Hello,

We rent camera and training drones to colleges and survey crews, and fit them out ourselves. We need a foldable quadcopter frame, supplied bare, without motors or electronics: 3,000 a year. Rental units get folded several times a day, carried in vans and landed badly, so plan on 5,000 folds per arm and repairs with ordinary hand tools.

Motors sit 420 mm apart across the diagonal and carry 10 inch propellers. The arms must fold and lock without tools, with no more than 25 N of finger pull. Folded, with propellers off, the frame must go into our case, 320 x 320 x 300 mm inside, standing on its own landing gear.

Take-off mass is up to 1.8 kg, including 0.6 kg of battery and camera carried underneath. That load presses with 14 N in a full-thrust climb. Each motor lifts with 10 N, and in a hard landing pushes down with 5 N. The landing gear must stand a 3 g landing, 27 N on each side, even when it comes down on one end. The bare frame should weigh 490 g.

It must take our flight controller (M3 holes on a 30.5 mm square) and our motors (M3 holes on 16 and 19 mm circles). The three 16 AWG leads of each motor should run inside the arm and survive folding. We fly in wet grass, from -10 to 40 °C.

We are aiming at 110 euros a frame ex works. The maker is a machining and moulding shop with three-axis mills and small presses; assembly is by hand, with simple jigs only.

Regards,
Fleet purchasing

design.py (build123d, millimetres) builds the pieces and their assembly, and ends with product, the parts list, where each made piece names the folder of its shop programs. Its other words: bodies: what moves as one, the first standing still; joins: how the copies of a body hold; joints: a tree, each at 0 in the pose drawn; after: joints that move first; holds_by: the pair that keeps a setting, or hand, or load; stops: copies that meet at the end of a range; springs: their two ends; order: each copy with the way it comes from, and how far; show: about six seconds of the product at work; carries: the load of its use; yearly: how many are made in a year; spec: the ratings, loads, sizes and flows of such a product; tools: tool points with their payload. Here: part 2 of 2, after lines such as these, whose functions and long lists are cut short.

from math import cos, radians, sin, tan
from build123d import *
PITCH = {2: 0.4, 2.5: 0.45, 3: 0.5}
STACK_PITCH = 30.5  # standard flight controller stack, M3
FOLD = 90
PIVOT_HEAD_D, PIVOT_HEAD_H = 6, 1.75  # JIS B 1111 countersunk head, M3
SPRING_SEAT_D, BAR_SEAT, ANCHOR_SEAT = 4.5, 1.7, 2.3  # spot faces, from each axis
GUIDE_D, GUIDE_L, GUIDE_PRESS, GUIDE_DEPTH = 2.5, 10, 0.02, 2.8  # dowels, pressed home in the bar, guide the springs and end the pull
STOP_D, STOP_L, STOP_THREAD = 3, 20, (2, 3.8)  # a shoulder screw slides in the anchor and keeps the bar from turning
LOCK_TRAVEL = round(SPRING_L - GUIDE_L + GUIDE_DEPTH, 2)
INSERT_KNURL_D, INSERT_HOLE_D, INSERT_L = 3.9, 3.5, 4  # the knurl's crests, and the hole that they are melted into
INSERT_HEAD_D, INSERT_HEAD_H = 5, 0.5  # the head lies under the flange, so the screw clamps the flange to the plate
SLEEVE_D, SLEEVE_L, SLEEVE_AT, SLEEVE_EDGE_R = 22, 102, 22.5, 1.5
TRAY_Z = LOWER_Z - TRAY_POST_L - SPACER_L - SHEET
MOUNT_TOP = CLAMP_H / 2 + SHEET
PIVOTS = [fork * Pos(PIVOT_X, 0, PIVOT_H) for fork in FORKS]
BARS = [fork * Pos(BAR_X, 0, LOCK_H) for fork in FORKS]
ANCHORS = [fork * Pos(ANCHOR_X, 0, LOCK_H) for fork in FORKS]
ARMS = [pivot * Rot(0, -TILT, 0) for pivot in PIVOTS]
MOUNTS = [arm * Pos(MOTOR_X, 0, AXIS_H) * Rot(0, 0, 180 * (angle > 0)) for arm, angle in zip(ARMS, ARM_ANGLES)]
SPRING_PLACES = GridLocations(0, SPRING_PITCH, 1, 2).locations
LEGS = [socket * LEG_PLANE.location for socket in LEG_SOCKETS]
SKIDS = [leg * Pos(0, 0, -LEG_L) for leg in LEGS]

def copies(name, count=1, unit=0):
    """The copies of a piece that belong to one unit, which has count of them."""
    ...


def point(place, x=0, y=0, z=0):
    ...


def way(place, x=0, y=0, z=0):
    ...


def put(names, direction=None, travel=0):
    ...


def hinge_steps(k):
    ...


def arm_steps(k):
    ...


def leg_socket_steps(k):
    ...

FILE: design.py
def gear_steps(k):
    out, inboard, front, rear = (way(LEGS[k], *v) for v in ((1, 0), (-1, 0), (0, -1), (0, 1)))
    ends = [put([name], side, travel) for piece, travel in (("Foam sleeve", 120), ("End cap", 20)) for name, side in zip(copies(piece, 2, k), (front, rear))]
    return [{"group": f"gear {k + 1}", "steps": [
                put(copies("Inner tee", 1, k)), put(copies("Skid tube", 1, k), out, 15), put(copies("Leg tube", 1, k), out, 20),
                put(copies("Outer tee", 1, k), out, 15), put(copies("Tee nut", 3, k), inboard, 10),
                put(copies("Collar screw", 2, k) + copies("Tee screw", 1, k), out, 20), *ends]},
            put([f"@gear {k + 1}"], way(LEGS[k], z=-1), 30), put(copies("Leg nut", 1, k), rear, 10), put(copies("Leg screw", 1, k), front, 30)]


def made(folder, material, finish):
    return {"folder": folder, "material": material, "finish": finish}


def bought(name, finish="blackened steel"):
    return {"bought": name, "finish": finish}


def each(joint, value):
    return {f"{joint} {k + 1}": value for k in FOUR}


FOUR, TWO, ABOVE, BELOW = range(4), range(2), [0, 0, 1], [0, 0, -1]
CARBON = "phenolic laminate"
ALLOY, NYLON, STAINLESS, STAINLESS_WIRE = "aluminium 6061-T6", "PA6-GF30", "stainless steel 303", "stainless steel 304"
WEAVE, BLACK, MOULDED, BRIGHT = "#2b2c2e plastic", "#141416 anodised", "#252527 plastic", "stainless steel"

product = {
    "name": "Foldable carbon quadcopter frame, 420 mm",
    "yearly": 3000,
    "pieces": {
        "Lower plate": made("lower_plate", CARBON, WEAVE),
        "Upper plate": made("upper_plate", CARBON, WEAVE),
        "Deck": made("deck", CARBON, WEAVE),
        "Tray": made("tray", CARBON, WEAVE),
        "Motor plate": made("motor_plate", CARBON, WEAVE),
        "Arm tube": made("arm_tube", CARBON, WEAVE),
        "Leg tube": made("leg_tube", CARBON, WEAVE),
        "Skid tube": made("skid_tube", CARBON, WEAVE),
        "Deck post": made("deck_post", ALLOY, BLACK),
        "Tray post": made("tray_post", ALLOY, BLACK),
        "Fork": made("fork", ALLOY, BLACK),
        "Arm socket": made("arm_socket", ALLOY, BLACK),
        "Spring anchor": made("spring_anchor", ALLOY, BLACK),
        "Knob": made("knob", ALLOY, "#d0261c anodised"),
        "Pivot pin": made("pivot_pin", STAINLESS_WIRE, BRIGHT),
        "Lock bar": made("lock_bar", STAINLESS, BRIGHT),
        "Lock spring": made("lock_spring", STAINLESS_WIRE, BRIGHT),
        "Clamp half": made("clamp_half", NYLON, MOULDED),
        "Leg socket": made("leg_socket", NYLON, MOULDED),
        "Outer tee": made("outer_tee", NYLON, MOULDED),
        "Inner tee": made("inner_tee", NYLON, MOULDED),
        "Foam sleeve": made("foam_sleeve", "foam", "#1c1c1c plastic"),
        "End cap": made("end_cap", "TPE", "#101010 plastic"),
        "Tray spacer": {**bought("nylon hexagon spacer for M3, 6 long, 5.5 across flats, plain bore", "black plastic"), "material": "PA6", "grams": 0.12},
        # Screws that run in metal without a lock nut are set with medium threadlocker, which has no entry here
        "Pivot screw": {**bought("countersunk cross-recess screw M3 x 8, JIS B 1111, A2", BRIGHT), "material": "stainless steel 304", "grams": 0.5,
                        "threads": [{"male": True, "d": 3, "pitch": PITCH[3], "from": [0, 0, -PIVOT_HEAD_H], "to": [0, 0, -8]}]},
        "Post screw": bought("ISO7380 M3x6"),
        "Tray screw": bought("ISO7380 M3x12"),
        "Anchor screw": bought("ISO7380 M3x10"),
        "Fork screw": bought("ISO4762 M2.5x8"),
        "Knob screw": bought("ISO4762 M3x8"),
        "Ear screw": bought("ISO4762 M2.5x8"),
        "Mount screw": bought("ISO4762 M3x35"),
        "Mount nut": bought("ISO10511 M3"),
        "Guide pin": bought(f"ISO2338 {GUIDE_D}x{GUIDE_L}", BRIGHT),
        "Stop screw": {**bought(f"shoulder screw {STOP_D} x {STOP_L}, M2, 12.9"), "material": "alloy steel 12.9", "grams": 1.46,
                       "threads": [{"male": True, "d": 2, "pitch": PITCH[2], "from": [0, 0, 0], "to": [0, 0, -STOP_THREAD[1]]}]},
        "Flange insert": {**bought(f"headed heat-set insert M2.5 x {INSERT_L}, knurled {INSERT_KNURL_D}", "brass"), "material": "brass C360", "grams": 0.25,
                          "threads": [{"male": False, "d": 2.5, "pitch": PITCH[2.5], "from": [0, 0, INSERT_L - INSERT_HEAD_H], "to": [0, 0, -INSERT_HEAD_H]}]},
        "Flange screw": bought("ISO4762 M2.5x6", BRIGHT),
        "Leg screw": bought("ISO4762 M3x16"),
        "Leg nut": bought("ISO10511 M3"),
        "Collar screw": bought("ISO4762 M2x10", BRIGHT),
        "Tee screw": bought("ISO4762 M2x16", BRIGHT),
        "Tee nut": bought("ISO4032 M2", BRIGHT),
    },
    "bodies": {
        "frame": ["Lower plate-1"],
        **{f"arm {k + 1}": [name for piece, count in (("Arm socket", 1), ("Ear screw", 1), ("Arm tube", 1), ("Clamp half", 4), ("Motor plate", 2), ("Mount screw", 4), ("Mount nut", 4))
                            for name in copies(piece, count, k)] for k in FOUR},
        **{f"latch {k + 1}": [name for piece, count in (("Lock bar", 1), ("Guide pin", 2), ("Stop screw", 1), ("Knob", 2), ("Knob screw", 2)) for name in copies(piece, count, k)] for k in FOUR},
    },
    "joins": [
        *[[name, f"Lock bar-{k + 1}", "press"] for k in FOUR for name in copies("Guide pin", 2, k)],
        *[[name, f"Arm tube-{k + 1}", "clamp"] for k in FOUR for name in copies("Arm socket", 1, k) + copies("Clamp half", 4, k)],
        *[[name, f"Leg socket-{k + 1}", "press"] for k in TWO for name in copies("Flange insert", 4, k)],  # melted in
        *[[f"Leg socket-{k + 1}", f"Leg tube-{k + 1}", "clamp"] for k in TWO],
        *[[f"{shell}-{k + 1}", f"{pipe}-{k + 1}", "clamp"] for k in TWO for shell in ("Outer tee", "Inner tee") for pipe in ("Leg tube", "Skid tube")],
        *[[name, f"Skid tube-{k + 1}", "press"] for k in TWO for name in copies("Foam sleeve", 2, k) + copies("End cap", 2, k)],  # stretched on
    ],
    "joints": [
        # The bar seats on the open arm's ledge; with the arm folded it runs on by TAKE_UP, to the stop screw's head. Bar, slots, tail and pin are greased.
        *[{"name": f"lock {k + 1}", "type": "slide", "on": "frame", "moves": f"latch {k + 1}", "at": point(BARS[k]), "axis": way(BARS[k], -1),
           "range": [0, LOCK_TRAVEL]} for k in FOUR],
        # The bar holds the open arm; the folded one lies on its stop, held by the cheeks' friction (0.4 N m with 0.3 N m on the pivot screw)
        *[{"name": f"fold {k + 1}", "type": "hinge", "on": "frame", "moves": f"arm {k + 1}", "at": point(PIVOTS[k]), "axis": way(PIVOTS[k], y=1),
           "range": [0, FOLD], "after": {f"lock {k + 1}": LOCK_TRAVEL}, "holds_by": [f"Lock bar-{k + 1}", f"Arm socket-{k + 1}"]} for k in FOUR],
    ],
    "stops": [
        *[{"joint": f"fold {k + 1}", "at": at, "between": [f"Arm socket-{k + 1}", f"Fork-{k + 1}"]} for k in FOUR for at in (0, FOLD)],
        *[{"joint": f"lock {k + 1}", "at": 0, "between": [f"Lock bar-{k + 1}", f"Arm socket-{k + 1}"]} for k in FOUR],
        *[{"joint": f"lock {k + 1}", "at": LOCK_TRAVEL, "between": [copies("Guide pin", 2, k)[0], f"Spring anchor-{k + 1}"]} for k in FOUR],
    ],
    "springs": [{"copy": name, "from": ["frame", point(ANCHORS[k] * row, ANCHOR_SEAT)], "to": [f"latch {k + 1}", point(BARS[k] * row, -BAR_SEAT)]}
                for k in FOUR for name, row in zip(copies("Lock spring", 2, k), SPRING_PLACES)],
    # The frame is sold without motors, boards, battery or wires: it has no drives, supply rails or cables.
    "order": [
        put(["Lower plate-1"]),
        *[step for k in TWO for step in leg_socket_steps(k)],
        put(copies("Tray post", 4), BELOW, 10), put(copies("Post screw", 4, 2), ABOVE, 10),
        *[step for k in FOUR for step in (*hinge_steps(k), put([f"@hinge {k + 1}"], ABOVE, 20), put(copies("Fork screw", 4, k + 2), BELOW, 12))],
        {"group": "top", "steps": [put(["Upper plate-1"]), put(copies("Deck post", 4), ABOVE, 10), put(copies("Post screw", 4, 1), BELOW, 10)]},
        put(["@top"], ABOVE, 20), put(copies("Fork screw", 8), ABOVE, 12),
        put(["Deck-1"], ABOVE, 10), put(copies("Post screw", 4), ABOVE, 10),
        put(copies("Tray spacer", 4), BELOW, 10), put(["Tray-1"], BELOW, 10), put(copies("Tray screw", 4), BELOW, 15),
        *[step for k in TWO for step in gear_steps(k)],
        *[step for k in FOUR for step in arm_steps(k)],
    ],
    "show": [
        {"move": each("lock", LOCK_TRAVEL), "seconds": 0.7},
        {"move": each("fold", FOLD), "seconds": 2.3},
        {"move": each("fold", 0), "seconds": 2.3},
        {"move": each("lock", 0), "seconds": 0.7},
    ],
    "tools": [{"on": "Tray-1", "at": [0, 0, TRAY_Z], "payload_kg": 0.6}],
    "carries": [{"on": ["Tray-1"], "newtons": 14}],  # the same in a climb at full thrust, 2.3 g
    "spec": {
        "grams": 490,
        "size": [355, 355, None],
        "mates": [["Lower plate-1", f"holes {STACK_PITCH}"]],
        "loads": [
            # full thrust, and a motor's weight in a hard landing
            *[{"on": copies("Motor plate", 2, k)[0], "newtons": newtons, "way": way(ARMS[k], z=z), "at": point(MOUNTS[k], z=MOUNT_TOP)}
              for newtons, z in ((10, 1), (5, -1)) for k in FOUR],
            # 1.8 kg landing at 3 g
            *[{"on": f"Skid tube-{k + 1}", "newtons": 27, "way": ABOVE, "at": point(SKIDS[k], y=SLEEVE_AT + SLEEVE_L / 2)} for k in TWO],
        ],
    },
}
